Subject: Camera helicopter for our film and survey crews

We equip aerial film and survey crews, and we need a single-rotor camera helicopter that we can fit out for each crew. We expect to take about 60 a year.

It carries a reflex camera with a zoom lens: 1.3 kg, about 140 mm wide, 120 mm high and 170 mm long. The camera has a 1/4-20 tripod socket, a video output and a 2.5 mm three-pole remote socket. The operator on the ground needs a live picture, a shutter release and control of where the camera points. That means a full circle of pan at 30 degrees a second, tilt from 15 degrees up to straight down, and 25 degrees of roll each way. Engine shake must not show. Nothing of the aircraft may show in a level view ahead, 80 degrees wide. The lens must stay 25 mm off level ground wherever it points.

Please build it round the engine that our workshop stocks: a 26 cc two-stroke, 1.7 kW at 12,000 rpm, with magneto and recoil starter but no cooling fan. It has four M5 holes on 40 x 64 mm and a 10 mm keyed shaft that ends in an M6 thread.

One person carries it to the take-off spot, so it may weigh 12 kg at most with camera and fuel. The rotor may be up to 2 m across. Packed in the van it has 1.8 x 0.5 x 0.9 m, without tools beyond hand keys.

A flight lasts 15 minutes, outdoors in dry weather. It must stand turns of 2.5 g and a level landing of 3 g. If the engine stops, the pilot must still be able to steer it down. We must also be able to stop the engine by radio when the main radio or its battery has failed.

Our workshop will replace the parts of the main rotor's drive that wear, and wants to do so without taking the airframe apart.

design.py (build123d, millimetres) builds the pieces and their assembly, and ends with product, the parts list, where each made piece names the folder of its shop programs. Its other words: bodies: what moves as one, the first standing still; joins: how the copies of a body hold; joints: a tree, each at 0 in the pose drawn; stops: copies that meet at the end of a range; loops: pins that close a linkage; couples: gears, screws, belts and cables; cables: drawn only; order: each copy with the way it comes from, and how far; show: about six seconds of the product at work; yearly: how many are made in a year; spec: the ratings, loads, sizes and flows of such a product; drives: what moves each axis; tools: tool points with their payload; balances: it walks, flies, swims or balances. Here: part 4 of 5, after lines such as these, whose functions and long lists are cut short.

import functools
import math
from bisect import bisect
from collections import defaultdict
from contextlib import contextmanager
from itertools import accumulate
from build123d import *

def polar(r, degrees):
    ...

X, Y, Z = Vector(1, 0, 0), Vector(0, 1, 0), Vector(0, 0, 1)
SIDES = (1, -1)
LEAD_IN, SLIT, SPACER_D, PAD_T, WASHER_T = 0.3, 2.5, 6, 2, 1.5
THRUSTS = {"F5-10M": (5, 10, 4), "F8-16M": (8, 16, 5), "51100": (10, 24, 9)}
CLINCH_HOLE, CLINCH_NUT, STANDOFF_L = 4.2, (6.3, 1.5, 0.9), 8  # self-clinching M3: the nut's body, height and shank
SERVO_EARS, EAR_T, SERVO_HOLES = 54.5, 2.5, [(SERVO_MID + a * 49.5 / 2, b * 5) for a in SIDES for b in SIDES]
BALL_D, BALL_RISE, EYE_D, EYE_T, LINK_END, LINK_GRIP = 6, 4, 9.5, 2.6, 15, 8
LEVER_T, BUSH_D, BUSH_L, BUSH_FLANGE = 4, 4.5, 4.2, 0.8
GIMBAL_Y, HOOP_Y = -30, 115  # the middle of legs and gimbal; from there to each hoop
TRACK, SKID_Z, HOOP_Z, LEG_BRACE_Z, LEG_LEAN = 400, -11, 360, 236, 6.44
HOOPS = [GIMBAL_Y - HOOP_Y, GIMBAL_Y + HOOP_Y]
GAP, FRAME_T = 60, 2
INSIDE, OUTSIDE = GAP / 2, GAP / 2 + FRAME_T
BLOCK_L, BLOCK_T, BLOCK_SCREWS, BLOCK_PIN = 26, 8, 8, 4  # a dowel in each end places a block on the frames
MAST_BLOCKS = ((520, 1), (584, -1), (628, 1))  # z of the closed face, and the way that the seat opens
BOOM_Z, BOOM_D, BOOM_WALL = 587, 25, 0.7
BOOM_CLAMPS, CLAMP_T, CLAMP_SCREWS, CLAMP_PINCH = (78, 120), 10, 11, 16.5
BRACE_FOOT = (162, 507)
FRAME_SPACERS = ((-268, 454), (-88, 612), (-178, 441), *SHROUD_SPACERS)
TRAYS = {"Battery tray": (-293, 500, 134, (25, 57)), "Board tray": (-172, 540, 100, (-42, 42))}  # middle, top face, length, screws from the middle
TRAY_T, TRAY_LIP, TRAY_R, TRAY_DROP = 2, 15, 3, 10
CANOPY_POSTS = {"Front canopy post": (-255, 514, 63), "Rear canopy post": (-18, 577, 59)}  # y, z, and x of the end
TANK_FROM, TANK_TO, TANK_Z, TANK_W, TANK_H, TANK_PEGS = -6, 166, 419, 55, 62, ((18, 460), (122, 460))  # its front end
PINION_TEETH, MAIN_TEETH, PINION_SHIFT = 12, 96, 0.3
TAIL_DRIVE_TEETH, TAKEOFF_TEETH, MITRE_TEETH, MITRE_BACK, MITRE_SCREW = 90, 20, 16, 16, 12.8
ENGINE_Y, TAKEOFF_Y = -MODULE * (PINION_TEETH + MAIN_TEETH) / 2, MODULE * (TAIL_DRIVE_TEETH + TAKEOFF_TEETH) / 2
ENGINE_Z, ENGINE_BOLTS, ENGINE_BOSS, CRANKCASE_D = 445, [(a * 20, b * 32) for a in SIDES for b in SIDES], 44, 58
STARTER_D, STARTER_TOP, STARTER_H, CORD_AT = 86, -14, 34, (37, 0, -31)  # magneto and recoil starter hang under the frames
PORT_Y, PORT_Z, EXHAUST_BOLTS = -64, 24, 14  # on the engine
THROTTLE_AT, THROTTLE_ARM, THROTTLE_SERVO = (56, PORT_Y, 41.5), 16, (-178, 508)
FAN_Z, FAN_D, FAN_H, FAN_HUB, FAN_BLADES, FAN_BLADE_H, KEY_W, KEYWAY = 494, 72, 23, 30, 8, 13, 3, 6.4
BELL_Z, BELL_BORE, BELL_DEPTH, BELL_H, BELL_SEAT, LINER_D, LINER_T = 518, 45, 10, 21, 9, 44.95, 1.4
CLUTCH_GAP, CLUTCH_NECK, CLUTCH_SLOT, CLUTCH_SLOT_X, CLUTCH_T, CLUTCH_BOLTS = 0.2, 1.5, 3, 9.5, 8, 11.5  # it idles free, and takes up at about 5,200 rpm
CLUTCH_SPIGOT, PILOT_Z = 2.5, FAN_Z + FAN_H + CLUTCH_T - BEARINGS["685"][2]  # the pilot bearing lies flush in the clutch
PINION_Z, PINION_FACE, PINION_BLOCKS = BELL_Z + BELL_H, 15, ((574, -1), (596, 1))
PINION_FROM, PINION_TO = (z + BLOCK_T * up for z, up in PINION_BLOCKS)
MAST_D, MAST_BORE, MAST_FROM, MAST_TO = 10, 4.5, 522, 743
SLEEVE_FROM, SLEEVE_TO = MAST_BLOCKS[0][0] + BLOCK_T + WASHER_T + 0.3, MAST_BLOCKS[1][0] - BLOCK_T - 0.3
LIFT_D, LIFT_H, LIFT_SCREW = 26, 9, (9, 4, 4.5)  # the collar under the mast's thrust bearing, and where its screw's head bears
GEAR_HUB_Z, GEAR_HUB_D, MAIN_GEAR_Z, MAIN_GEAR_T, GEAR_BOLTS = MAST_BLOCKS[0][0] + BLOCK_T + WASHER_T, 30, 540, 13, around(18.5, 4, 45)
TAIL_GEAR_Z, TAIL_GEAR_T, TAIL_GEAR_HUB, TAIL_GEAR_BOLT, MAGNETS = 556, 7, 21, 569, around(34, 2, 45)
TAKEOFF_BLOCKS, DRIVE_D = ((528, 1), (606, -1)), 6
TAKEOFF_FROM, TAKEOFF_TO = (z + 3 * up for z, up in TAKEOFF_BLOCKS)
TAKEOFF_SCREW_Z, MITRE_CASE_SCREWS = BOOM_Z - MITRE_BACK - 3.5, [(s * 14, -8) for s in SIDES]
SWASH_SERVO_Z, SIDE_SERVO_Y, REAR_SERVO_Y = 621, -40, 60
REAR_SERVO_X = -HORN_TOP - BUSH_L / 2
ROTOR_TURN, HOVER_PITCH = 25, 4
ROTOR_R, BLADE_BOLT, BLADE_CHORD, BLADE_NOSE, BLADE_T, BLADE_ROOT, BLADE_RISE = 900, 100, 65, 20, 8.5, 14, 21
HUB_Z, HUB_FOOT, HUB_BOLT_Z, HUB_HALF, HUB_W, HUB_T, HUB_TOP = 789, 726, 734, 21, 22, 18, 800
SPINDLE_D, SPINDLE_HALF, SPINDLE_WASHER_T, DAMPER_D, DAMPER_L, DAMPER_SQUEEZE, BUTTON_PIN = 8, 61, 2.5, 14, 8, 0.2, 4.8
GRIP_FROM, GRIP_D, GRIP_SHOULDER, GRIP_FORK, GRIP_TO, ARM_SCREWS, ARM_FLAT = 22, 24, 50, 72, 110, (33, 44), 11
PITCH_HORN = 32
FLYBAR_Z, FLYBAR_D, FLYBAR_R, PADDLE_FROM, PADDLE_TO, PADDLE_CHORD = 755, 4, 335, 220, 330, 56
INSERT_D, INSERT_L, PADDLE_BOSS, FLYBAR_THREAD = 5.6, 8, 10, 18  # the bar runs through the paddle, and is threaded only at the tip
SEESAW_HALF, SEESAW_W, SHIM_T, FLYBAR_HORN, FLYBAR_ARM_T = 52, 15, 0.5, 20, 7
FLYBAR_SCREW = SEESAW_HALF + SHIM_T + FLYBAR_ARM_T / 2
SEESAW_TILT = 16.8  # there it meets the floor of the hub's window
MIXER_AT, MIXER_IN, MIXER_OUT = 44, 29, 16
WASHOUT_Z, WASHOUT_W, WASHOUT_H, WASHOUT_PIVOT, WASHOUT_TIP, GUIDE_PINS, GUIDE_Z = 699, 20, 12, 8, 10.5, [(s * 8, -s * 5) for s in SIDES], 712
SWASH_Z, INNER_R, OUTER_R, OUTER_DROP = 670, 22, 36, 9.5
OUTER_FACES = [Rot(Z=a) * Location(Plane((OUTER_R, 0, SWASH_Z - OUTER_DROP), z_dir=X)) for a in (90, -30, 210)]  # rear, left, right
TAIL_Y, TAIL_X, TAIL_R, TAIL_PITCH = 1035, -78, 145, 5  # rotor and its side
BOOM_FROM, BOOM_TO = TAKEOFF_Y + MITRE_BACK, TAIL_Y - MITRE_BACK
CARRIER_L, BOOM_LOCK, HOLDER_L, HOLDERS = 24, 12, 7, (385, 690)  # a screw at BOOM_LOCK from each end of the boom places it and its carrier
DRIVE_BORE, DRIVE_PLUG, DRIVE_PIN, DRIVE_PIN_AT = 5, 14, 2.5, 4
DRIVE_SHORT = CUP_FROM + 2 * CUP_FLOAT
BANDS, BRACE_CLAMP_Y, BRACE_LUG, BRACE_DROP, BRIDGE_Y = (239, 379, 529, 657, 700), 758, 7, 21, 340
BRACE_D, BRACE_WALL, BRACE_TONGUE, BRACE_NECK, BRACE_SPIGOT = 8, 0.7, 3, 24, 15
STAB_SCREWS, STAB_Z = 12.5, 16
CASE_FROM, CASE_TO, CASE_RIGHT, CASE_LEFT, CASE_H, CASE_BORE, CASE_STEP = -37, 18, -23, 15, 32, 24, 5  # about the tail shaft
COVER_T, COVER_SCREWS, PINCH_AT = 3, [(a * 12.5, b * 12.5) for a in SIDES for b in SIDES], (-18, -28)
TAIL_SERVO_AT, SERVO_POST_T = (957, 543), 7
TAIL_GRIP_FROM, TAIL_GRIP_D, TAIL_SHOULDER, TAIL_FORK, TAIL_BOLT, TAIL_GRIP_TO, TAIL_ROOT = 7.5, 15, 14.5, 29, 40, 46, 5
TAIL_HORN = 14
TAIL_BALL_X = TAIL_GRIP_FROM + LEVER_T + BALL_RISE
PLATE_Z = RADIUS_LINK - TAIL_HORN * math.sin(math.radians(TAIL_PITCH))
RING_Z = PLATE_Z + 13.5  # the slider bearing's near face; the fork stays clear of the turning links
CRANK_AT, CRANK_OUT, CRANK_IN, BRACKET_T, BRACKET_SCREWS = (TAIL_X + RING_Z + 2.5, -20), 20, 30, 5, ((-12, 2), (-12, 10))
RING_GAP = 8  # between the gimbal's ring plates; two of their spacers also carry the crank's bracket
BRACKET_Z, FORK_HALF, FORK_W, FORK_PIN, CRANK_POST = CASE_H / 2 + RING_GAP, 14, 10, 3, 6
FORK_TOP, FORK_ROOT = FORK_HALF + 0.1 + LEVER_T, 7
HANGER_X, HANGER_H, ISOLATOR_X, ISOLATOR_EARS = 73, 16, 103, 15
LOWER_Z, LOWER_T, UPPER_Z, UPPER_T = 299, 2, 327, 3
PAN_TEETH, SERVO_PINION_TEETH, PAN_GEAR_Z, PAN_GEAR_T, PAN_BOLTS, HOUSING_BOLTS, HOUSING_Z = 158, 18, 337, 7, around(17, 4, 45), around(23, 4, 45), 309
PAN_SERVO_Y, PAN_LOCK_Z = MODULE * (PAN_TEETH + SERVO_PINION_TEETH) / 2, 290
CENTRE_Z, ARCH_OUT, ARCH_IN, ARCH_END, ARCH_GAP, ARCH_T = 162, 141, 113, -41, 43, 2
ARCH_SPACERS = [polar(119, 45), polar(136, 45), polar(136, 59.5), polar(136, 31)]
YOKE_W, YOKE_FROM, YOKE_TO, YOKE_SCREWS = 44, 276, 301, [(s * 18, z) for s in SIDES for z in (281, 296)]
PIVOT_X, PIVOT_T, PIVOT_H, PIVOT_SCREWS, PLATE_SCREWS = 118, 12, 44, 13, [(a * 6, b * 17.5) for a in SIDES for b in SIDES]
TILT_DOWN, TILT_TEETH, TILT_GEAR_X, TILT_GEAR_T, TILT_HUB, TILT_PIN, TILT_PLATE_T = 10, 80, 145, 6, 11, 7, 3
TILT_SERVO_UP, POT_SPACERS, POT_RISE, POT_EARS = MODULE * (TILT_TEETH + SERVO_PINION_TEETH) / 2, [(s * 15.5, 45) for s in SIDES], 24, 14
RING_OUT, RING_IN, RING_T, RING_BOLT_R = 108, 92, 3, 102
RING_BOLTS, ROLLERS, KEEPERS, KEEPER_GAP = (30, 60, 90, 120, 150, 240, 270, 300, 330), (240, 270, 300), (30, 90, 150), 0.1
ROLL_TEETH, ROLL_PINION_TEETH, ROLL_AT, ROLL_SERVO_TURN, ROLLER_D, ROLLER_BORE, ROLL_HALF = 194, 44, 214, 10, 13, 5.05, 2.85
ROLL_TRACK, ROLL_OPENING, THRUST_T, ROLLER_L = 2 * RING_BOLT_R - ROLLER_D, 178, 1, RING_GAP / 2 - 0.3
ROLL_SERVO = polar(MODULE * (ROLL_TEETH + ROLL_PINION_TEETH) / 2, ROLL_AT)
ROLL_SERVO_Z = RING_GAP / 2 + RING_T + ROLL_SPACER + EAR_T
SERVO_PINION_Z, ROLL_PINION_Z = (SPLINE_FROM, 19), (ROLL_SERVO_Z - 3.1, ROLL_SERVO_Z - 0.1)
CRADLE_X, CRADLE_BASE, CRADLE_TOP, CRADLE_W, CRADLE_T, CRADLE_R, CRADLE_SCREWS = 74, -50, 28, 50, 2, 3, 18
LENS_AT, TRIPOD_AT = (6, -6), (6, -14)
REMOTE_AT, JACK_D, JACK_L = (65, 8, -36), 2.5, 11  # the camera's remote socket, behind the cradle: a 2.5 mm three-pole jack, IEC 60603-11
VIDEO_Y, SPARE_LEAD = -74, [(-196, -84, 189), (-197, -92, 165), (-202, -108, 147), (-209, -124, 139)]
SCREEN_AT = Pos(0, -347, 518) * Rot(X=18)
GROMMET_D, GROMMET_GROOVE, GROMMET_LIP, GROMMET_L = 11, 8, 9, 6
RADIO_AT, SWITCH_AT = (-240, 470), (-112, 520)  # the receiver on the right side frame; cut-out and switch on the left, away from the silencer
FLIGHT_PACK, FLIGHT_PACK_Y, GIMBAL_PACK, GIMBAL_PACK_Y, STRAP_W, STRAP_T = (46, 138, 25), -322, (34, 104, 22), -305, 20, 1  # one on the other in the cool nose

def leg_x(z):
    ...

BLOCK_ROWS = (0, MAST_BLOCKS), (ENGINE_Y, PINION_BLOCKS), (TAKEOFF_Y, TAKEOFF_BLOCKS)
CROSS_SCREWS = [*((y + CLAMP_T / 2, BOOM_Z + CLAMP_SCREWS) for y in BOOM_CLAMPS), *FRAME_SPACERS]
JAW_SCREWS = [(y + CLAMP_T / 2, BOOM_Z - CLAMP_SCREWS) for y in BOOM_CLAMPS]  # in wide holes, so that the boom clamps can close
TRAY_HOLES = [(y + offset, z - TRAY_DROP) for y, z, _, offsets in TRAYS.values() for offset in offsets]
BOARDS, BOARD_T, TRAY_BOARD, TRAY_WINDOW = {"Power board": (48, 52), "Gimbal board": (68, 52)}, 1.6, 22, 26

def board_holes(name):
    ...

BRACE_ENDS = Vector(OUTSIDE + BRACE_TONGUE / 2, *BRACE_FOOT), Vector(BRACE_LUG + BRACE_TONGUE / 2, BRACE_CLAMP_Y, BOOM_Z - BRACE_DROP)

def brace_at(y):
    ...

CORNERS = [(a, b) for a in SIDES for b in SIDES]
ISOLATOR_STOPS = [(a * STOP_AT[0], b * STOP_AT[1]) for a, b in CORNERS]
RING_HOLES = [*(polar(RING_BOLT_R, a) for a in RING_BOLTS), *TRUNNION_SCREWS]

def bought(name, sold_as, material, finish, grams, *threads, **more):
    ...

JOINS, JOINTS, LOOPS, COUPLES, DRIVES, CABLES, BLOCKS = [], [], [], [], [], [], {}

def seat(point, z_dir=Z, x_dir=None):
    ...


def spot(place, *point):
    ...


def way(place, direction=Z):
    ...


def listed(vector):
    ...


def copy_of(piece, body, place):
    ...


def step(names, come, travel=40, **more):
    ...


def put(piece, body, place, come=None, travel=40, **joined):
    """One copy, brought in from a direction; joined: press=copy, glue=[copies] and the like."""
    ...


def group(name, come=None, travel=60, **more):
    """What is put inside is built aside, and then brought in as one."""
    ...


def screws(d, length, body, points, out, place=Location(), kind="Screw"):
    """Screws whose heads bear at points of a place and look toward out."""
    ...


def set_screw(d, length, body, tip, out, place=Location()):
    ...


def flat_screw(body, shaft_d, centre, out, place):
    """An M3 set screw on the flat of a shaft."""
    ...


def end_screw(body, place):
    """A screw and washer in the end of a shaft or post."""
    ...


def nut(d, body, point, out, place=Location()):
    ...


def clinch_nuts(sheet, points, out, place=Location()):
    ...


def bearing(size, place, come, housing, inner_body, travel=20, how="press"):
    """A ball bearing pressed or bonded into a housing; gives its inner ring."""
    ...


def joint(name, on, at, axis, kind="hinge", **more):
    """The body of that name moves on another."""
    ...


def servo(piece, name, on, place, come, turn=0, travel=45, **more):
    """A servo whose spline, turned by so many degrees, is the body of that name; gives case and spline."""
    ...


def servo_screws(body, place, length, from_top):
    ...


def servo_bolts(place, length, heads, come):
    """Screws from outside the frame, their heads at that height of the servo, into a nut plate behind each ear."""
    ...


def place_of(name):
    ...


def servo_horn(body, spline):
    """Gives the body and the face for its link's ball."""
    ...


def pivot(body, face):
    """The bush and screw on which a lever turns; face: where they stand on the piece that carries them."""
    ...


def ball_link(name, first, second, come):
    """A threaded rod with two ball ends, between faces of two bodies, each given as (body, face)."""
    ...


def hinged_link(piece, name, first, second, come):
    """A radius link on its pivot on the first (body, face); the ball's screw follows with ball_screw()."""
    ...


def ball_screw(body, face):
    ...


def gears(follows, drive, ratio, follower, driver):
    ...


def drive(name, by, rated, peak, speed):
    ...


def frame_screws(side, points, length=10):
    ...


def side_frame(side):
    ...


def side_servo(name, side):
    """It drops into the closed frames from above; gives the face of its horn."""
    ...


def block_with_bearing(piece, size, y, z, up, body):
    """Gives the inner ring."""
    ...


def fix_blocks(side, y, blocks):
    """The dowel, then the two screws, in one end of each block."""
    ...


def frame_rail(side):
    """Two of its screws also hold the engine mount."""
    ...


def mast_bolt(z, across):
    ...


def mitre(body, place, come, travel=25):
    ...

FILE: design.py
def build_airframe():
    """Gives the faces of the horns of the left, right and throttle servos."""
    engine_at, rotor = Pos(0, ENGINE_Y, ENGINE_Z), Rot(Z=ROTOR_TURN)
    right_frame = side_frame(-1)
    rear_at = seat((REAR_SERVO_X, REAR_SERVO_Y, SWASH_SERVO_Z), X, -Y)
    for x, y in SERVO_HOLES:
        put("Servo spacer", "frame", rear_at * seat((x, y, 0), -Z), X, 10)
    rear = servo("Swash servo", "rear servo", "frame", rear_at, Z, range=[-25, 25])
    servo_bolts(rear_at, 20, -OUTSIDE - REAR_SERVO_X, X)
    drive("rear servo", rear, 0.7, 2, 375)
    hinged_link("Swash arm", "rear link", servo_horn("rear servo", rear[1]), ("swash outer", OUTER_FACES[0]), X)

    with group("engine", X, 90):
        put("Engine mount", "frame", engine_at)
        engine = [copy_of("Engine", "frame", engine_at), copy_of("Crankshaft", "crank", engine_at), copy_of("Throttle", "throttle", engine_at * Pos(*THROTTLE_AT))]
        step(engine, Z, 50)
        screws(5, 16, "frame", [(x, y, -BLOCK_T) for x, y in ENGINE_BOLTS], -Z, engine_at)  # slack until the frames are closed: the pinion's pilot then lines the engine up
        put("Fan", "crank", Pos(0, ENGINE_Y, FAN_Z), Z)
        put("Nut M6", "crank", Pos(0, ENGINE_Y, FAN_Z + 11), Z, 15)  # its flange spans the fan's bore and keyway; set in threadlocker
        clutch = put("Clutch", "crank", Pos(0, ENGINE_Y, FAN_Z + FAN_H), Z)
        screws(4, 16, "crank", [(0, ENGINE_Y + s * CLUTCH_BOLTS, FAN_Z + FAN_H + CLUTCH_T) for s in SIDES], Z, kind="Button screw")
        put("Fan shroud", "frame", Pos(0, ENGINE_Y, FAN_Z), Z)
    frame_rail(-1)
    for y, z in FRAME_SPACERS:
        put("Frame spacer", "frame", seat((-INSIDE, y, z), X), X, 70)
        frame_screws(-1, [(y, z)])
    for piece, (y, z, _, offsets) in TRAYS.items():
        with group(piece.lower(), X, 70):
            sheet = put(piece, "frame", place := Pos(0, y, z))
            for s in SIDES:
                clinch_nuts(sheet, [(s * (INSIDE - TRAY_T), offset, -TRAY_DROP) for offset in offsets], X * -s, place)
            if piece == "Board tray":
                standoffs("Power board", sheet, place * Pos(0, TRAY_BOARD, 0))
        frame_screws(-1, [(y + offset, z - TRAY_DROP) for offset in offsets], 6)
    put("Hall sensor", "frame", Pos(-INSIDE + 4, -22, TAIL_GEAR_Z + TAIL_GEAR_T + 2), X, 70, glue=right_frame)

    with group("clutch stack", path=[[0, 0, 14], [90, 0, 0]]):
        pinion = put("Pinion", "pinion", Pos(0, ENGINE_Y, PINION_Z) * Rot(Z=90))
        for k, (z, up) in enumerate(PINION_BLOCKS, 1):
            with group(f"pinion block {k}", Z, 45):
                JOINS.append([block_with_bearing("Mast block", "6800", ENGINE_Y, z, up, "pinion"), pinion, "press"])
        bell = put("Clutch bell", "pinion", Pos(0, ENGINE_Y, BELL_Z), -Z)
        liner = put("Clutch liner", "pinion", Pos(0, ENGINE_Y, BELL_Z), -Z, glue=bell)
        # Pressed on the pilot (js6) by its inner ring, with the pinion's bare end on the anvil. The outer ring then slides into the clutch, in medium retaining compound.
        JOINS.append([bearing("685", Pos(0, ENGINE_Y, PILOT_Z), -Z, clutch, "pinion", how="glue"), pinion, "press"])
        put("Pinion washer", "pinion", Pos(0, ENGINE_Y, PINION_TO), Z)
        screws(4, 10, "pinion", [(0, ENGINE_Y, PINION_TO + WASHER_T)], Z, kind="Button screw")
    fix_blocks(-1, ENGINE_Y, PINION_BLOCKS)
    mast_rings = []
    for k, (z, up) in enumerate(MAST_BLOCKS, 1):
        with group(f"mast block {k}", X, 70):
            mast_rings.append(block_with_bearing("Mast block", "6800", 0, z, up, "main rotor"))
        fix_blocks(-1, 0, [(z, up)])
    put("Hub washer", "main rotor", Pos(0, 0, GEAR_HUB_Z - WASHER_T), X, 70)
    with group("main gears", path=[[0, 2.8, 0], [100, 0, 0]]):
        hub = put("Gear hub", "main rotor", Rot(Z=-90 + 180 / MAIN_TEETH) * Pos(0, 0, GEAR_HUB_Z))
        one_way = put("One-way bearing", "main rotor", Pos(0, 0, GEAR_HUB_Z), Z, press=hub)
        gear_at = Rot(Z=-90 + 180 / MAIN_TEETH) * Pos(0, 0, MAIN_GEAR_Z)
        main_gear = put("Main gear", "main rotor", gear_at, Z)
        screws(3, 10, "main rotor", [(x, y, 5) for x, y in GEAR_BOLTS], Z, gear_at)
        put("Freewheel sleeve", "main rotor", rotor * Pos(0, 0, SLEEVE_FROM), Z, 50, press=one_way)
        tail_gear = put("Tail drive gear", "main rotor", rotor * Pos(0, 0, TAIL_GEAR_Z), Z, 25)
        for x, y in MAGNETS:
            put("Magnet", "main rotor", rotor * Pos(x, y, TAIL_GEAR_Z + TAIL_GEAR_T - 2), Z, 10, press=tail_gear)
    lift_at = Pos(0, 0, MAST_BLOCKS[2][0] - THRUSTS["51100"][2] - LIFT_H)
    with group("lift stop", path=[[0, 0, -1], [70, 0, 0]]):
        lift_collar = put("Lift collar", "main rotor", lift_at)
        thrust_bearing("51100", seat(Z * MAST_BLOCKS[2][0], -Z), "frame", "main rotor", Z)
    put("Mast", "main rotor", rotor * Pos(0, 0, MAST_FROM), Z, 140, press=mast_rings)  # a push fit, h6, so that the mast can be drawn
    mast_bolt(TAIL_GEAR_BOLT, TAIL_GEAR_HUB)
    screws(3, 10, "main rotor", [LIFT_SCREW], Y, lift_at)
    JOINS.append([lift_collar, "Mast-1", "clamp"])
    collar_at = Pos(0, 0, MAST_BLOCKS[2][0] + BLOCK_T)
    put("Mast collar", "main rotor", collar_at, Z, 120)
    set_screw(3, 4, "main rotor", (MAST_D / 2, 0, 3.8), X, collar_at)

    with group("take-off", path=[[0, 3, 0], [80, 0, 0]]):
        turn = Rot(Z=-90 + 2.5 * 360 / TAKEOFF_TEETH + (90 - ROTOR_TURN) * TAIL_DRIVE_TEETH / TAKEOFF_TEETH)  # both gears are in mesh with their set screws on one side
        at = lambda z: Pos(0, TAKEOFF_Y, z) * turn
        shaft = put("Takeoff shaft", "take-off", at(TAKEOFF_FROM))
        mitre("take-off", at(BOOM_Z) * Rot(X=180), Z, 40)
        put("Mitre case", "frame", apex := Pos(0, TAKEOFF_Y, BOOM_Z), -Z, 80)
        takeoff = put("Takeoff pinion", "take-off", at(TAIL_GEAR_Z - 1), -Z, 50)
        flat_screw("take-off", DRIVE_D, (0, 0, 0), X, at(TAKEOFF_SCREW_Z))
        put("Takeoff spacer", "take-off", Pos(0, TAKEOFF_Y, TAKEOFF_FROM + 5), -Z, 30)
        for k, (z, up) in enumerate(TAKEOFF_BLOCKS[::-1], 1):
            with group(f"take-off block {k}", Z * -up, 15):
                JOINS.append([block_with_bearing("Takeoff block", "686", TAKEOFF_Y, z, up, "take-off"), shaft, "press"])
            if up < 0:
                screws(3, 10, "frame", [(x, y, z - BLOCK_T - 3 - BOOM_Z) for x, y in MITRE_CASE_SCREWS], -Z, apex)
    fix_blocks(-1, TAKEOFF_Y, TAKEOFF_BLOCKS)
    for y in BOOM_CLAMPS:
        put("Boom clamp", "frame", seat((0, y + CLAMP_T, BOOM_Z), -Y, X), X, 70)
        frame_screws(-1, [(y + CLAMP_T / 2, BOOM_Z + s * CLAMP_SCREWS) for s in SIDES])
    with group("tank", X, 70):
        put("Tank stopper", "frame", seat((0, TANK_TO + 13, TANK_Z + TANK_H / 2), Y, X), Y, press=put("Fuel tank", "frame", Pos(0, 0, TANK_Z)))

    with group("left frame", X, 70):
        side_frame(1)
        throttle_at = seat((INSIDE - EAR_T, *THROTTLE_SERVO), X, Y)
        throttle = servo("Throttle servo", "throttle servo", "frame", throttle_at, -Z, -90, 20, range=[-28, 28])
        servo_bolts(throttle_at, 8, EAR_T + FRAME_T, -X)
        throttle_horn = servo_horn("throttle servo", throttle[1])
    for y, blocks in BLOCK_ROWS:
        fix_blocks(1, y, blocks)
    frame_screws(1, CROSS_SCREWS)
    frame_screws(1, TRAY_HOLES, 6)
    left_horn, right_horn = side_servo("left servo", 1), side_servo("right servo", -1)
    frame_rail(1)
    put("Recoil starter", "frame", engine_at, -Z, 20)
    put("Starter grip", "frame", engine_at * Pos(*CORD_AT), X, 15)

    joint("main rotor", "frame", Z * MAST_BLOCKS[2][0], Z)
    joint("pinion", "frame", Vector(0, ENGINE_Y, PINION_FROM), Z)
    joint("crank", "frame", Vector(0, ENGINE_Y, ENGINE_Z + 40), Z)
    joint("take-off", "frame", Vector(0, TAKEOFF_Y, BOOM_Z), Z)
    joint("throttle", "frame", spot(engine_at, *THROTTLE_AT), Z)
    gears("pinion", "main rotor", -MAIN_TEETH / PINION_TEETH, pinion, main_gear)
    # The crank drives the bell, once its speed has thrown the shoes out across the gap
    COUPLES.append({"follows": "crank", "drive": "pinion", "ratio": 1, "between": [clutch, liner], "friction": True})
    gears("take-off", "main rotor", -TAIL_DRIVE_TEETH / TAKEOFF_TEETH, takeoff, tail_gear)
    drive("main rotor", engine[:2], 9, 10.5, 8400)  # 1.35 N m through 8 to 1; a hover takes about 8, with the tail
    drive("throttle servo", throttle, 0.13, 0.4, 315)
    return left_horn, right_horn, throttle_horn


def dress_engine(throttle_horn):
    engine_at = Pos(0, ENGINE_Y, ENGINE_Z)
    exhaust_at = engine_at * Pos(-OUTSIDE - 2, PORT_Y, PORT_Z)
    put("Silencer", "frame", exhaust_at, -X)
    screws(5, 65, "frame", [(-54, s * EXHAUST_BOLTS, 0) for s in SIDES], -X, exhaust_at)
    ball_link("throttle link", throttle_horn, ("throttle", engine_at * Pos(*THROTTLE_AT) * Pos(-THROTTLE_ARM, 0, 0)), X + Z)


# ---------------------------------------------------------------- swashplate, washout and head


def thrust_bearing(size, place, grip, rotor, come=None):
    sold_as = "thrust ball bearing {} {} x {} x {}".format(size, *THRUSTS[size])
    for race in ("housing", "shaft"):
        bought(f"Thrust {size} {race} race", sold_as, "steel", "steel", None)
    step([copy_of(f"Thrust {size} housing race", grip, place), copy_of(f"Thrust {size} shaft race", rotor, place)], come or way(place), 60)

def build_head(left_horn, right_horn):
    rotor = Rot(Z=ROTOR_TURN)
    halves = {"A": rotor, "B": rotor * Rot(Z=180)}
    swash = Pos(0, 0, SWASH_Z)
    with group("swashplate", Z, 100):
        inner = put("Swash inner", "swash inner", rotor * swash)
        step([copy_of("Swash ball", "collective", swash), race := copy_of("Swash ball race", "swash inner", swash)], Z, 15)
        with group("outer ring", -Z, 20):
            ring = bearing("6805", swash * Pos(0, 0, -11), Z, put("Swash outer", "swash outer", swash * Rot(Z=90)), "swash inner", how="glue")
    JOINS.extend([[race, inner, "press"], [ring, inner, "glue"]])  # the links pull the two rings apart
    ball_screw("swash outer", OUTER_FACES[0])
    ball_link("left link", left_horn, ("swash outer", OUTER_FACES[1]), X)
    ball_link("right link", right_horn, ("swash outer", OUTER_FACES[2]), -X)
    joint("collective", "main rotor", Z * SWASH_Z, Z, "slide")
    joint("swash inner", "collective", Z * SWASH_Z, Z, "ball")
    joint("swash outer", "swash inner", Z * (SWASH_Z - 7.5), Z)

    with group("washout", Z, 70):
        put("Washout base", "washout", rotor * Pos(0, 0, WASHOUT_Z))
        for k, half in halves.items():
            face = half * seat((WASHOUT_PIVOT, WASHOUT_W / 2, WASHOUT_Z), Y)
            with group(f"washout arm {k}", way(face), 20):
                put("Washout arm", f"washout arm {k}", half * Pos(0, 0, WASHOUT_Z))
                hinged_link("Radius link", f"radius link {k}", (f"washout arm {k}", half * seat((INNER_R + BALL_RISE, BUSH_L / 2, WASHOUT_Z), -Y)),
                            ("swash inner", half * seat((INNER_R, 0, SWASH_Z), X)), way(half, -Y))
            pivot("washout", face)
            joint(f"washout arm {k}", "washout", face.position, way(face))
    for half in halves.values():
        ball_screw("swash inner", half * seat((INNER_R, 0, SWASH_Z), X))
    joint("washout", "main rotor", Z * WASHOUT_Z, Z, "slide")
    with group("guide", Z, 60):
        collar = put("Guide collar", "main rotor", rotor * Pos(0, 0, GUIDE_Z))
        for x, y in GUIDE_PINS:
            put("Guide pin", "main rotor", rotor * Pos(x, y, GUIDE_Z - 18), -Z, 10, press=collar)
    set_screw(3, 6, "main rotor", (0, MAST_D / 2, GUIDE_Z + 3), Y, rotor)

    pitched = {k: half * Pos(0, 0, HUB_Z) * Rot(X=-HOVER_PITCH) for k, half in halves.items()}
    with group("head", Z, 30):
        hub = put("Rotor hub", "main rotor", rotor * Pos(0, 0, HUB_Z))
        put("Button pin", "main rotor", rotor * Pos(BUTTON_PIN, 0, HUB_TOP - 4), Z, 10, press=hub)
        put("Head button", "main rotor", rotor * Pos(0, 0, HUB_TOP), Z)
        screws(3, 8, "main rotor", [Z * (HUB_TOP + 3.5)], Z, kind="Button screw")
        with group("seesaw", way(rotor, Y), 60):
            seesaw = put("Seesaw", "seesaw", rotor * Pos(0, 0, FLYBAR_Z))
            for half in halves.values():
                bearing("684", half * seat((0, SEESAW_HALF - 4, FLYBAR_Z), Y), way(half, Y), seesaw, "flybar")
        for half in halves.values():
            place = half * seat((SEESAW_W / 2, 0, FLYBAR_Z), X)
            put("Seesaw shim", "seesaw", place, way(place), 10)
            bearing("683", place * Pos(0, 0, SHIM_T), way(place), hub, "seesaw")
            put("Seesaw shim", "seesaw", place * Pos(0, 0, SHIM_T + 3), way(place), 10)
            screws(3, 8, "seesaw", [Z * (2 * SHIM_T + 3)], Z, place, "Button screw")
        put("Flybar", "flybar", rotor * seat((0, 0, FLYBAR_Z), Y, X), way(rotor, Y), 400)
        for k, half in halves.items():
            out = way(half, -Y)
            put("Flybar shim", "flybar", half * seat((0, -SEESAW_HALF, FLYBAR_Z), -Y), out, 300)
            put("Flybar arm", "flybar", half * Pos(0, 0, FLYBAR_Z), out, 350)
            flat_screw("flybar", FLYBAR_D, (0, -FLYBAR_SCREW, FLYBAR_Z), -X, half)
            place = half * seat((0, -PADDLE_FROM, FLYBAR_Z), -Y, X)
            tip = place * Pos(0, 0, PADDLE_TO - PADDLE_FROM)
            with group(f"paddle {k}", out, 130):
                put("Paddle insert", "flybar", tip * Pos(0, 0, -INSERT_L), out, 12, press=put("Paddle", "flybar", place))  # melted in
            put("Jam nut", "flybar", tip, out, 20)
        for k, half in halves.items():
            face = half * seat((SEESAW_W / 2 + SHIM_T, MIXER_AT, FLYBAR_Z), X, Y)
            put("Washer M2.5", "seesaw", face * Pos(0, 0, -SHIM_T), way(face), 10)  # room for the tips of the ball screws
            put("Mixer", f"mixer {k}", face * Pos(0, 0, 0.1), way(face), 15)
            pivot("seesaw", face)
            joint(f"mixer {k}", "seesaw", face.position, way(face))
        for half in halves.values():
            put("Damper", "main rotor", half * seat((HUB_HALF - DAMPER_L, 0, HUB_Z), X), way(half, X), 15, press=hub)
        put("Spindle", "main rotor", rotor * seat(Z * HUB_Z, X), way(rotor, X), 100)
        for k, blade in pitched.items():
            body, along, out = f"pitch {k}", blade * seat((0, 0, 0), X, -Z), way(blade, X)
            put("Spindle shim", "main rotor", along * Pos(0, 0, HUB_HALF), out, 50)
            with group(f"grip {k}", out, 50):
                grip = put("Blade grip", body, along)
                bearing("688", along * Pos(0, 0, GRIP_FROM), -out, grip, "main rotor")
                bearing("688", along * Pos(0, 0, GRIP_SHOULDER), out, grip, "main rotor", 70)
                put("Pitch arm", body, blade, way(blade, Y), 15)
                screws(3, 8, body, [(x, ARM_FLAT + 4, 0) for x in ARM_SCREWS], Y, blade)
            put("Thrust washer", body, along * Pos(0, 0, GRIP_SHOULDER + 5), out, 60)
            thrust_bearing("F8-16M", along * Pos(0, 0, GRIP_SHOULDER + 6), body, "main rotor")
            put("Spindle washer", "main rotor", along * Pos(0, 0, SPINDLE_HALF), out, 60)
            screws(5, 12, "main rotor", [Z * (SPINDLE_HALF + SPINDLE_WASHER_T)], Z, along)
            joint(body, "main rotor", spot(blade, GRIP_SHOULDER, 0, 0), -out)
    mast_bolt(HUB_BOLT_Z, HUB_T)
    JOINS.append([hub, "Mast-1", "clamp"])
    joint("seesaw", "main rotor", Z * FLYBAR_Z, way(rotor, X), range=[-SEESAW_TILT, SEESAW_TILT], holds_by="load")
    joint("flybar", "seesaw", Z * FLYBAR_Z, way(rotor, Y))

    for k, half in halves.items():
        ball_link(f"flybar link {k}", (f"washout arm {k}", half * seat((-FLYBAR_HORN - BALL_RISE, WASHOUT_TIP, WASHOUT_Z), Y)), ("flybar", half * seat((-FLYBAR_HORN, 0, FLYBAR_Z), -X)), way(half, Y * 0.3 - X))
    for k, half in halves.items():
        mixer = lambda reach: (f"mixer {k}", half * seat((SEESAW_W / 2 + SHIM_T + 0.1 + LEVER_T, MIXER_AT - reach, FLYBAR_Z), X))
        ball_link(f"swash link {k}", ("swash inner", half * seat((0, INNER_R, SWASH_Z), Y)), mixer(MIXER_IN), way(half, X + Y))
        ball_link(f"pitch link {k}", mixer(MIXER_OUT), (f"pitch {k}", pitched[k] * seat((GRIP_FROM, PITCH_HORN, 0), -X)), Z)
    for k, blade in pitched.items():
        put("Main blade", f"pitch {k}", blade, way(blade, X), 40)  # it can swing about its bolt, against the grip's friction, to lag and to fold
        screws(5, 35, f"pitch {k}", [(BLADE_BOLT, 0, GRIP_D / 2)], Z, blade)
        nut(5, f"pitch {k}", (BLADE_BOLT, 0, -GRIP_D / 2), -Z, blade)


# ---------------------------------------------------------------- boom and tail


def build_tail_unit(tail):
    """The case with its shaft, slider, hub, blades and fin; gives the case, its mitre gear and the bell crank's face."""
    rotor = tail * seat(X * TAIL_X, X, Y)
    halves = {"A": rotor, "B": rotor * Rot(Z=180)}
    case = put("Tail case", "frame", tail)
    rings = [bearing("686", tail * seat(X * (-MITRE_BACK - 5), X), X, case, "tail rotor", 45)]
    with group("tail shaft", X, 110):
        shaft = put("Tail shaft", "tail rotor", tail * seat((0, 0, 0), X, Z))
        gear = mitre("tail rotor", tail * seat((0, 0, 0), -X, Z), X, 40)
        put("Tail spacer", "tail rotor", tail * seat(X * -6.4, X), X)
    with group("tail cover", X, 20):
        rings.append(bearing("686", tail * seat(X * CASE_LEFT, -X), -X, put("Tail cover", "frame", tail * seat(X * CASE_LEFT, -X, Y)), "tail rotor"))
    JOINS.extend([ring, shaft, "press"] for ring in rings)
    put("Fin", "frame", tail * seat(X * (CASE_LEFT + COVER_T), X, Y), X)
    screws(3, 10, "frame", [(CASE_LEFT + COVER_T + FRAME_T, y, z) for y, z in COVER_SCREWS], X, tail, "Button screw")

    pitched = {k: half * Rot(X=-TAIL_PITCH) for k, half in halves.items()}
    balls = {k: (f"tail pitch {k}", blade * seat((TAIL_GRIP_FROM + LEVER_T, TAIL_HORN, 0), X)) for k, blade in pitched.items()}
    with group("pitch slider", -X, 70):
        ring_at = rotor * Pos(0, 0, RING_Z) * Rot(Z=180)
        inner = bearing("688", ring_at, X, ring := put("Slider ring", "slider ring", ring_at), "slider", how="glue")
        for s in SIDES:
            put("Fork pin", "slider ring", ring_at * seat((0, s * (FORK_HALF - 5.3), 2.5), Y * s), Z * -s, 10, press=ring)
        sleeve = put("Pitch sleeve", "slider", rotor, X, press=inner)
        put("Pitch plate", "slider", rotor * Pos(0, 0, PLATE_Z), -X, press=sleeve)
        for k, half in halves.items():
            face = half * seat((TAIL_BALL_X, TAIL_HORN * math.cos(math.radians(TAIL_PITCH)) - BUSH_L / 2, PLATE_Z), Y)
            hinged_link("Radius link", f"tail link {k}", ("slider", face), balls[k], way(face))
    with group("tail hub", -X, 30):
        put("Tail hub", "tail rotor", rotor * seat((0, 0, 0), X, -Z))
        for k, blade in pitched.items():
            body, along, out = f"tail pitch {k}", blade * seat((0, 0, 0), X, -Z), way(blade, X)
            with group(f"tail grip {k}", out, 30):
                grip = put("Tail grip", body, along)
                bearing("685", along * Pos(0, 0, TAIL_GRIP_FROM), -out, grip, "tail rotor")
                bearing("685", along * Pos(0, 0, TAIL_SHOULDER), out, grip, "tail rotor", 40)
            put("Tail thrust washer", body, along * Pos(0, 0, TAIL_SHOULDER + 5), out)
            thrust_bearing("F5-10M", along * Pos(0, 0, TAIL_SHOULDER + 5.5), body, "tail rotor")
            put("Tail washer", "tail rotor", along * Pos(0, 0, TAIL_SHOULDER + 9.5), out)
            screws(3, 8, "tail rotor", [Z * (TAIL_SHOULDER + 10.5)], Z, along)
            joint(body, "tail rotor", spot(blade, TAIL_SHOULDER, 0, 0), -out)
    flat_screw("tail rotor", DRIVE_D, (0, 0, 0), Y, rotor)
    end_screw("tail rotor", rotor * seat(Z * -6, -Z))
    for k, blade in pitched.items():
        ball_screw(*balls[k])
        put("Tail blade", f"tail pitch {k}", blade, way(blade, X), 30)  # it can swing about its bolt
        screws(3, 20, f"tail pitch {k}", [(TAIL_BOLT, 0, -TAIL_GRIP_D / 2)], -Z, blade)
        nut(3, f"tail pitch {k}", (TAIL_BOLT, 0, TAIL_GRIP_D / 2), Z, blade)

    crank_at = tail * Pos(*CRANK_AT, 0)
    with group("bell crank", -Y, 35):
        put("Crank bracket", "frame", tail * Pos(0, 0, -BRACKET_Z))
        put("Crank post", "frame", crank_at * Pos(0, 0, -BRACKET_Z), Z, 10)
        screws(3, 12, "frame", [Z * (-BRACKET_Z - BRACKET_T)], -Z, crank_at, "Button screw")
        put("Bell crank", "bell crank", crank_at, Z, 50)
        end_screw("frame", crank_at * Pos(0, 0, FORK_TOP + 0.1))
    for x, y in BRACKET_SCREWS:
        put("Ring spacer", "frame", tail * Pos(x, y, -BRACKET_Z), Y, 25)
    screws(3, 20, "frame", [(x, y, -BRACKET_Z - BRACKET_T) for x, y in BRACKET_SCREWS], -Z, tail, "Button screw")

    joint("tail rotor", "frame", tail.position, X)
    joint("slider ring", "frame", spot(rotor, 0, 0, RING_Z), X, "slide")
    joint("slider", "tail rotor", spot(rotor, 0, 0, RING_Z), X, "turn-slide")
    LOOPS.append({"between": ["slider ring", "slider"], "at": listed(spot(rotor, 0, 0, RING_Z + 2.5)), "axis": listed(X)})
    joint("bell crank", "frame", crank_at.position, Z)
    LOOPS.append({"type": "slot", "between": ["bell crank", "slider ring"], "at": listed(spot(crank_at, 0, CRANK_OUT, FORK_TOP - LEVER_T / 2)), "axis": listed(Z), "along": listed(Y)})
    return case, gear, ("bell crank", crank_at * seat((CRANK_IN, 0, 0.1 - BRACKET_Z), -Z))


def build_tail():
    on_boom = lambda y: seat((0, y, BOOM_Z), -Y, X)
    tail = Pos(0, TAIL_Y, BOOM_Z)
    tooth = (-Z).rotate(Axis.Y, 180 / MITRE_TEETH)
    apexes = [seat((0, TAKEOFF_Y, BOOM_Z), Y, tooth), seat(tail.position, -Y, tooth)]
    with group("boom", Y, 100):
        shaft = put("Drive shaft", "drive shaft", apexes[0] * Pos(0, 0, DRIVE_SHORT))
        holders = []
        for y, looks in zip(HOLDERS, SIDES):
            with group(f"bearing holder at {y}", Y * -looks, 360):
                place = seat((0, y, BOOM_Z), Y)
                holders.append(put("Bearing holder", "frame", place))
                JOINS.append([bearing("686", place * Pos(0, 0, -5), Y, holders[-1], "drive shaft"), shaft, "glue"])
        for apex in apexes:
            plug = put("Shaft plug", "drive shaft", apex * Pos(0, 0, DRIVE_SHORT), -way(apex), 20, glue=shaft)
            put("Drive pin", "drive shaft", apex * seat((-5, 0, DRIVE_SHORT + DRIVE_PIN_AT), X), tooth, 12, press=plug)
        boom = put("Boom", "frame", seat((0, BOOM_FROM, BOOM_Z), Y, Z), Y, 980, press=holders)
        mitres = []
        for name, apex in zip(("front stub", "rear stub"), apexes):
            inward = way(apex)
            with group(name, -inward, 60):
                carrier = put("Shaft carrier", "frame", place := seat(spot(apex, 0, 0, MITRE_BACK), inward, Z))
                for z, come in ((0, -inward), (CARRIER_L - 5, inward)):
                    bearing("686", place * Pos(0, 0, z), come, carrier, "drive shaft")
                put("Gear stub", "drive shaft", apex, inward, 50)  # a push fit, captive between its shoulder and its gear
                mitres.append(mitre("drive shaft", apex, -inward))
    front, rear = mitres
    screws(3, 10, "frame", [(0, BOOM_FROM + BOOM_LOCK, BOOM_Z + 16)], Z, kind="Button screw")
    for k, y in enumerate(BOOM_CLAMPS):
        screws(3, 25, "frame", [(CLAMP_PINCH, y + CLAMP_T / 2, BOOM_Z + 16)], Z)
        JOINS.append([f"Boom clamp-{k + 1}", boom, "clamp"])
    frame_screws(1, JAW_SCREWS)
    for y in BANDS:
        step([tie := copy_of("Cable tie", "frame", on_boom(y))], Y, BOOM_TO - y + 30)
        JOINS.append([tie, boom, "clamp"])
    put("Brace clamp", "frame", on_boom(BRACE_CLAMP_Y), Y, 300, clamp=boom)
    put("Stabiliser", "frame", Pos(0, BRACE_CLAMP_Y, BOOM_Z + STAB_Z), Z)
    screws(3, 6, "frame", [(s * STAB_SCREWS, BRACE_CLAMP_Y, BOOM_Z + STAB_Z + FRAME_T) for s in SIDES], Z)
    put("Frame spacer", "frame", seat((-INSIDE, *BRACE_FOOT), X), Y, 20)
    braces = []
    for s in SIDES:
        a, b = (Vector(s * p.X, p.Y, p.Z) for p in BRACE_ENDS)
        along = (b - a).normalized()
        across = X * s - along * along.X * s
        with group("left brace" if s > 0 else "right brace", X * s, 30):
            braces.append(put("Boom brace", "frame", seat(a + along * BRACE_NECK, along)))
            for end, look in ((a, 1), (b, -1)):
                put("Brace end", "frame", seat(end, along * look, across * -look), along * -look, 25, glue=braces[-1])
    for s in SIDES:
        screws(3, 12, "frame", [(s * (OUTSIDE + BRACE_TONGUE), *BRACE_FOOT)], X * s)
    screws(3, 25, "frame", [BRACE_ENDS[1] + X * BRACE_TONGUE / 2], X)
    nut(3, "frame", BRACE_ENDS[1] - X * (2 * BRACE_LUG + 1.5 * BRACE_TONGUE), -X)
    slope = (BRACE_ENDS[1] - BRACE_ENDS[0]).cross(-X)
    put("Brace bridge", "frame", seat((0, BRIDGE_Y, brace_at(BRIDGE_Y).Z), slope, X), slope, 15, glue=braces)

    servo_at = seat((0, *TAIL_SERVO_AT), Z, Y)
    for offset in sorted({x for x, _ in SERVO_HOLES}):
        place = on_boom(TAIL_SERVO_AT[0] + offset)
        put("Servo post", "frame", place, Y, 130, clamp=boom)
        screws(3, 16, "frame", [(9, -19, 0)], X, place)
    with group("tail servo", -Z, 30):
        pair = servo("Tail servo", "tail servo", "frame", servo_at, Z, 90, range=[-24, 30])  # blade pitch from 30 to -20 degrees
        horn = servo_horn("tail servo", pair[1])
    servo_screws("frame", servo_at, 8, False)
    with group("tail unit", Y, 40):
        case, gear, crank_face = build_tail_unit(tail)
    screws(3, 10, "frame", [(0, -MITRE_BACK - BOOM_LOCK, CASE_H / 2)], Z, tail, "Button screw")
    screws(3, 25, "frame", [(*PINCH_AT, CASE_H / 2)], Z, tail)
    JOINS.append([case, boom, "clamp"])
    ball_link("tail pushrod", horn, crank_face, -X - Y)
    joint("drive shaft", "frame", Vector(0, BOOM_FROM + BOOM_LOCK, BOOM_Z), Y)
    gears("drive shaft", "take-off", 1, front, "Mitre gear-1")
    gears("tail rotor", "drive shaft", -1, gear, rear)
    drive("tail servo", pair, 0.35, 1, 850)


# ---------------------------------------------------------------- gimbal


def servo_gear(piece, name, spline, top):
    gear = put(piece, f"{name} servo", place := place_of(spline), way(place), 15)
    put("Spline washer", f"{name} servo", place * Pos(0, 0, top), way(place), 10)
    screws(3, 10, f"{name} servo", [Z * (top + WASHER_T)], Z, place, "Button screw")
    return gear


def facing(place, toward):
    """The angle about a place's z axis at which a point lies."""
    local = (place.inverse() * Pos(toward)).position
    return math.degrees(math.atan2(local.Y, local.X))


def meshed(place, teeth, wheel, wheel_teeth):
    """How far a pinion is turned on its place for its teeth to stand in the gaps of a wheel."""
    sense = way(place).dot(way(wheel))
    return facing(place, wheel.position) + 180 / teeth + sense * facing(wheel, place.position) * wheel_teeth / teeth


def build_ring(ring):
    """Gives the two trunnions, left first."""
    ahead = way(ring)
    put("Rear ring", "tilt", ring * Pos(0, 0, -RING_GAP / 2 - RING_T))
    for angle in RING_BOLTS:
        put("Ring spacer", "tilt", ring * Pos(*polar(RING_BOLT_R, angle), -RING_GAP / 2), ahead, 15)
    for piece, angles in (("Roller", ROLLERS), ("Keeper", KEEPERS)):
        for k, angle in enumerate(angles, 1):
            put(piece, body := f"{piece.lower()} {k}", place := ring * Pos(*polar(RING_BOLT_R, angle), 0.1 - RING_GAP / 2), ahead, 15)
            joint(body, "tilt", spot(place, 0, 0, 1), ahead)
    put("Thrust ring", "roll", ring * Pos(0, 0, -ROLL_HALF - THRUST_T), ahead, 15)
    wheel = put("Roll ring", "roll", ring, ahead, 15)
    put("Thrust ring", "roll", ring * Pos(0, 0, ROLL_HALF), ahead, 15)
    COUPLES.extend({"follows": f"roller {k}", "drive": "roll", "between": [f"Roller-{k}", wheel], "friction": True} for k, _ in enumerate(ROLLERS, 1))
    trunnions = [put(piece, "tilt", ring * seat((0, 0, 0), X * s, Z), X * s, 20) for piece, s in zip(("Idle trunnion", "Driven trunnion"), SIDES)]
    with group("front ring", ahead, 20):
        put("Front ring", "tilt", ring * Pos(0, 0, RING_GAP / 2))
        place = ring * seat((*ROLL_SERVO, ROLL_SERVO_Z), -Z, polar(1, ROLL_SERVO_TURN))
        for x, y in SERVO_HOLES:
            put("Roll servo spacer", "tilt", place * Pos(x, y, EAR_T), ahead, 15)
        pair = servo("Roll servo", "roll servo", "tilt", place, -Z, meshed(place, ROLL_PINION_TEETH, ring, ROLL_TEETH))
        servo_screws("tilt", place, 16, False)
        pinion = servo_gear("Roll pinion", "roll", pair[1], ROLL_PINION_Z[1])
    screws(3, 14, "tilt", [(x, y, RING_GAP / 2 + RING_T) for x, y in RING_HOLES], Z, ring, "Button screw")
    cradle = put("Cradle", "roll", ring, ahead, 50)
    for s in SIDES:
        screws(3, 12, "roll", [(s * (CRADLE_X - CRADLE_T), k * CRADLE_SCREWS, 0) for k in SIDES], X * -s, ring, "Button screw")
    put("Tray sensor", "roll", ring * seat((-25, CRADLE_BASE, -12), -Y, X), -ahead, glue=cradle)
    joint("roll", "tilt", ring.position, ahead, range=[-30, 30])
    gears("roll servo", "roll", ROLL_TEETH / ROLL_PINION_TEETH, pinion, wheel)
    drive("roll", pair, 1.2, 3.3, 70)
    return trunnions


def build_yoke(centre, ring):
    with group("ring"):
        trunnions = build_ring(ring)
    for s, trunnion_name in zip(SIDES, trunnions):
        place = centre * seat(X * s * PIVOT_X, X * s, Y * s)
        with group("left pivot" if s > 0 else "right pivot", X * s, 50):
            JOINS.append([bearing("688", place, X * -s, put("Pivot block", "pan", place), "tilt"), trunnion_name, "press"])
    plate = place * Pos(0, 0, PIVOT_T)
    servo_at, wheel_at = plate * Pos(0, TILT_SERVO_UP, TILT_PLATE_T) * Rot(Z=-90), ring * seat(X * -TILT_GEAR_X, -X, Z)
    with group("tilt drive", -X, 40):
        put("Tilt servo plate", "pan", plate)
        pair = servo("Gimbal servo", "tilt servo", "pan", servo_at, Z, meshed(servo_at, SERVO_PINION_TEETH, wheel_at, TILT_TEETH))
        servo_screws("pan", servo_at, 6, True)
        for x, y in POT_SPACERS:
            put("Pot spacer", "pan", plate * Pos(x, y, TILT_PLATE_T), -X)
        screws(3, 8, "pan", POT_SPACERS, -Z, plate, "Button screw")
    screws(3, 8, "pan", [(x, y, TILT_PLATE_T) for x, y in PLATE_SCREWS], Z, plate, "Button screw")
    wheel = put("Tilt gear", "tilt", wheel_at, -X, 25)
    put("Tilt pin", "tilt", wheel_at * seat((0, -10, -TILT_PIN), Y), way(wheel_at, -Y), 22, press=[wheel, trunnions[1]])
    pinion = servo_gear("Servo pinion", "tilt", pair[1], SERVO_PINION_Z[1])
    pot_at = plate * Pos(0, 0, TILT_PLATE_T + POT_RISE)
    with group("tilt potentiometer", -X, 25):
        put("Pot plate", "pan", pot_at)
        step([copy_of("Potentiometer", "pan", pot_at * Pos(0, 0, ARCH_T)), shaft := copy_of("Potentiometer shaft", "tilt", pot_at * Pos(0, 0, ARCH_T))], -X, 25)
        screws(3, 6, "pan", [(0, s * POT_EARS) for s in SIDES], -Z, pot_at, "Button screw")
    JOINS.append([shaft, trunnions[1], "glue"])
    screws(3, 8, "pan", [(x, y, ARCH_T) for x, y in POT_SPACERS], Z, pot_at, "Button screw")

    spacers = [(s * x, z) for s in SIDES for x, z in ARCH_SPACERS][:-1]  # the tilt servo stands in the last one's place
    fixings = [*spacers, *((x, z - CENTRE_Z) for x, z in YOKE_SCREWS), *((a * (PIVOT_X + PIVOT_T / 2), b * PIVOT_SCREWS) for a, b in CORNERS)]
    for s in SIDES:
        put("Arch", "pan", centre * seat(Y * s * (ARCH_GAP + ARCH_T) / 2, -Y, X), Y * s, 70)
        if s > 0:
            put("Yoke block", "pan", Pos(0, GIMBAL_Y, 0), Z)
            for x, z in spacers:
                put("Arch spacer", "pan", centre * seat((x, ARCH_GAP / 2, z), -Y), -Y, 50)
        screws(3, 8, "pan", [(x, s * (ARCH_GAP / 2 + ARCH_T), z) for x, z in fixings], Y * s, centre, "Button screw")
    joint("tilt", "pan", centre.position, X, range=[-20 - TILT_DOWN, 90 - TILT_DOWN])
    gears("tilt servo", "tilt", TILT_TEETH / SERVO_PINION_TEETH, pinion, wheel)
    drive("tilt", pair, 1.2, 3.3, 70)


def build_gimbal():
    axis, centre = Pos(0, GIMBAL_Y, 0), Pos(0, GIMBAL_Y, CENTRE_Z)
    ring = centre * Rot(X=90 + TILT_DOWN)
    for y in HOOPS:
        for s in SIDES:
            put("Hanger rod", "frame", Pos(s * HANGER_X, y, HOOP_Z - 7), -Z, 15)
            put("Hanger bush", "frame", Pos(s * HANGER_X, y, LOWER_Z + LOWER_T), -Z, 30)
    with group("suspension", -Z, 80):
        put("Upper plate", "frame", axis * Pos(0, 0, UPPER_Z))
        with group("pan housing", -Z, 20):
            housing = put("Pan housing", "frame", axis * Pos(0, 0, HOUSING_Z))
            upper_ring = bearing("6804", axis * Pos(0, 0, UPPER_Z + UPPER_T - 7), Z, housing, "pan")
        screws(3, 8, "frame", [(x, y, UPPER_Z + UPPER_T) for x, y in HOUSING_BOLTS], Z, axis, "Button screw")
        servo_at, wheel_at = axis * Pos(0, PAN_SERVO_Y, UPPER_Z - EAR_T), axis * Pos(0, 0, PAN_GEAR_Z)
        shaft = put("Pan shaft", "pan", wheel_at, Z, 70, press=upper_ring)  # a tube anvil backs the inner ring, through the empty lower seat
        # A flat ring presses both rings of the lower bearing at once, while a stepped nest backs the shaft's flange and the plate.
        JOINS.append([shaft, bearing("6804", axis * Pos(0, 0, HOUSING_Z), -Z, housing, "pan", 40), "press"])
        pair = servo("Pan servo", "pan servo", "frame", servo_at, -Z, meshed(servo_at, SERVO_PINION_TEETH, wheel_at, PAN_TEETH))
        servo_screws("frame", servo_at, 6, False)
        wheel = put("Pan gear", "pan", wheel_at, Z)
        screws(3, 10, "pan", [(x, y, PAN_GEAR_T) for x, y in PAN_BOLTS], Z, wheel_at, "Button screw")
        pinion = servo_gear("Servo pinion", "pan", pair[1], SERVO_PINION_Z[1])
        cups = [axis * Pos(a * ISOLATOR_X, b * HOOP_Y, UPPER_Z) for a, b in CORNERS]
        for place in cups:
            step([copy_of("Isolator cup", "frame", place), copy_of("Isolator core", "frame", place)], -Z, 20)
            screws(3, 6, "frame", [(s * ISOLATOR_EARS, 0, UPPER_T) for s in SIDES], Z, place)
        with group("lower plate", -Z, 40):
            put("Lower plate", "frame", axis * Pos(0, 0, LOWER_Z))
            for x, y in ISOLATOR_STOPS:
                put("Isolator stop", "frame", axis * Pos(x, y, LOWER_Z + LOWER_T), Z, 10)
            screws(3, 8, "frame", [(x, y, LOWER_Z) for x, y in ISOLATOR_STOPS], -Z, axis, "Button screw")
        screws(4, 8, "frame", [spot(place, 0, 0, LOWER_Z - UPPER_Z) for place in cups], -Z)
    for a, b in CORNERS:
        nut(4, "frame", (a * HANGER_X, b * HOOP_Y, LOWER_Z), -Z, axis)
    with group("yoke", path=[[0, 0, -30], [0, -260, 0]]):
        build_yoke(centre, ring)
    for s in SIDES:
        screws(4, 16, "pan", [(s * YOKE_W / 2, 0, PAN_LOCK_Z)], X * s, axis)
    camera = put("Camera", "roll", ring, -way(ring), 160)
    put("Tripod screw", "roll", ring * seat((TRIPOD_AT[0], CRADLE_BASE, TRIPOD_AT[1]), -Y), way(ring, -Y), 10)
    put("Shutter plug", "roll", ring * seat(REMOTE_AT, X, -Z), X, 15, press=camera)  # pushed in by hand; the socket's spring contacts grip it
    video_at = seat((-leg_x(LEG_BRACE_Z) - 27, VIDEO_Y - 34, LEG_BRACE_Z - 11), -Z, X)
    step([transmitter := copy_of("Video transmitter", "frame", video_at), copy_of("Radome", "frame", seat(spot(video_at, 0, 42, 18), -Y, X))], -X, 40)
    JOINS.append([transmitter, "Transmitter bracket-1", "glue"])
    put("Lead plug", "frame", seat(SPARE_LEAD[-1], Vector(SPARE_LEAD[-1]) - Vector(SPARE_LEAD[-2])), -X, 20)
    joint("pan", "frame", spot(axis, 0, 0, UPPER_Z), Z, range=[-180, 180])
    gears("pan servo", "pan", -PAN_TEETH / SERVO_PINION_TEETH, pinion, wheel)
    drive("pan", pair, 2.2, 6.5, 36)


# ---------------------------------------------------------------- electrics and canopy


def standoffs(piece, sheet, place):
    for x, y in board_holes(piece):
        put("Standoff", "frame", place * Pos(x, y, -TRAY_T), -way(place), 10, press=sheet)


def board(piece, place):
    put(piece, "frame", place := place * Pos(0, 0, STANDOFF_L - TRAY_T), way(place), 10)
    screws(3, 6, "frame", [(x, y, BOARD_T) for x, y in board_holes(piece)], Z, place, "Button screw")


def battery(piece, place, carrier):
    # One half of the pad is stuck to the pack and one to its carrier: they part by hand once the strap is open
    return put(piece, "frame", place * Pos(0, 0, PAD_T), -Y, 110, glue=put(f"{piece} pad", "frame", place, -Y, 110, glue=carrier))


def fit_electrics():
    """What is listed as glued stands on foam tape, which also damps the engine's shaking"""
    (_, low_z, *_), (high_y, high_z, *_) = TRAYS.values()
    lower = battery("Flight battery", place := Pos(0, FLIGHT_PACK_Y, low_z), "Battery tray-1")
    upper = battery("Gimbal battery", Pos(0, GIMBAL_PACK_Y, low_z + PAD_T + FLIGHT_PACK[2]), lower)
    step([band := copy_of("Flight battery strap", "frame", place)], None, in_place="tied")
    JOINS.append([band, upper, "tie"])
    board("Power board", Pos(0, high_y + TRAY_BOARD, high_z))
    put("Flight controller", "frame", Pos(0, high_y - 29, high_z), Z, glue="Board tray-1")
    for piece, side, at in (("Receiver", -1, RADIO_AT), ("Ignition cutout", 1, RADIO_AT), ("Main switch", 1, SWITCH_AT)):
        put(piece, "frame", seat((side * OUTSIDE, *at), X * side, Y), X * side, 20, glue=f"Side frame-{1 + (side > 0)}")


def fit_canopy():
    posts = [seat((s * reach, y, z), X * s) for s in SIDES for y, z, reach in CANOPY_POSTS.values()]
    with group("canopy", -Y, 380):
        halves = [put("Left canopy", "frame", Location())]
        halves.append(put("Right canopy", "frame", Location(), -X, glue=halves[0]))
        put("Windscreen", "frame", SCREEN_AT, way(SCREEN_AT), 60, glue=halves)
        for post in posts:
            put("Grommet", "frame", post, -way(post), 10)
    for post in posts:
        put("Canopy knob", "frame", post * Pos(0, 0, GROMMET_L), way(post), 15)
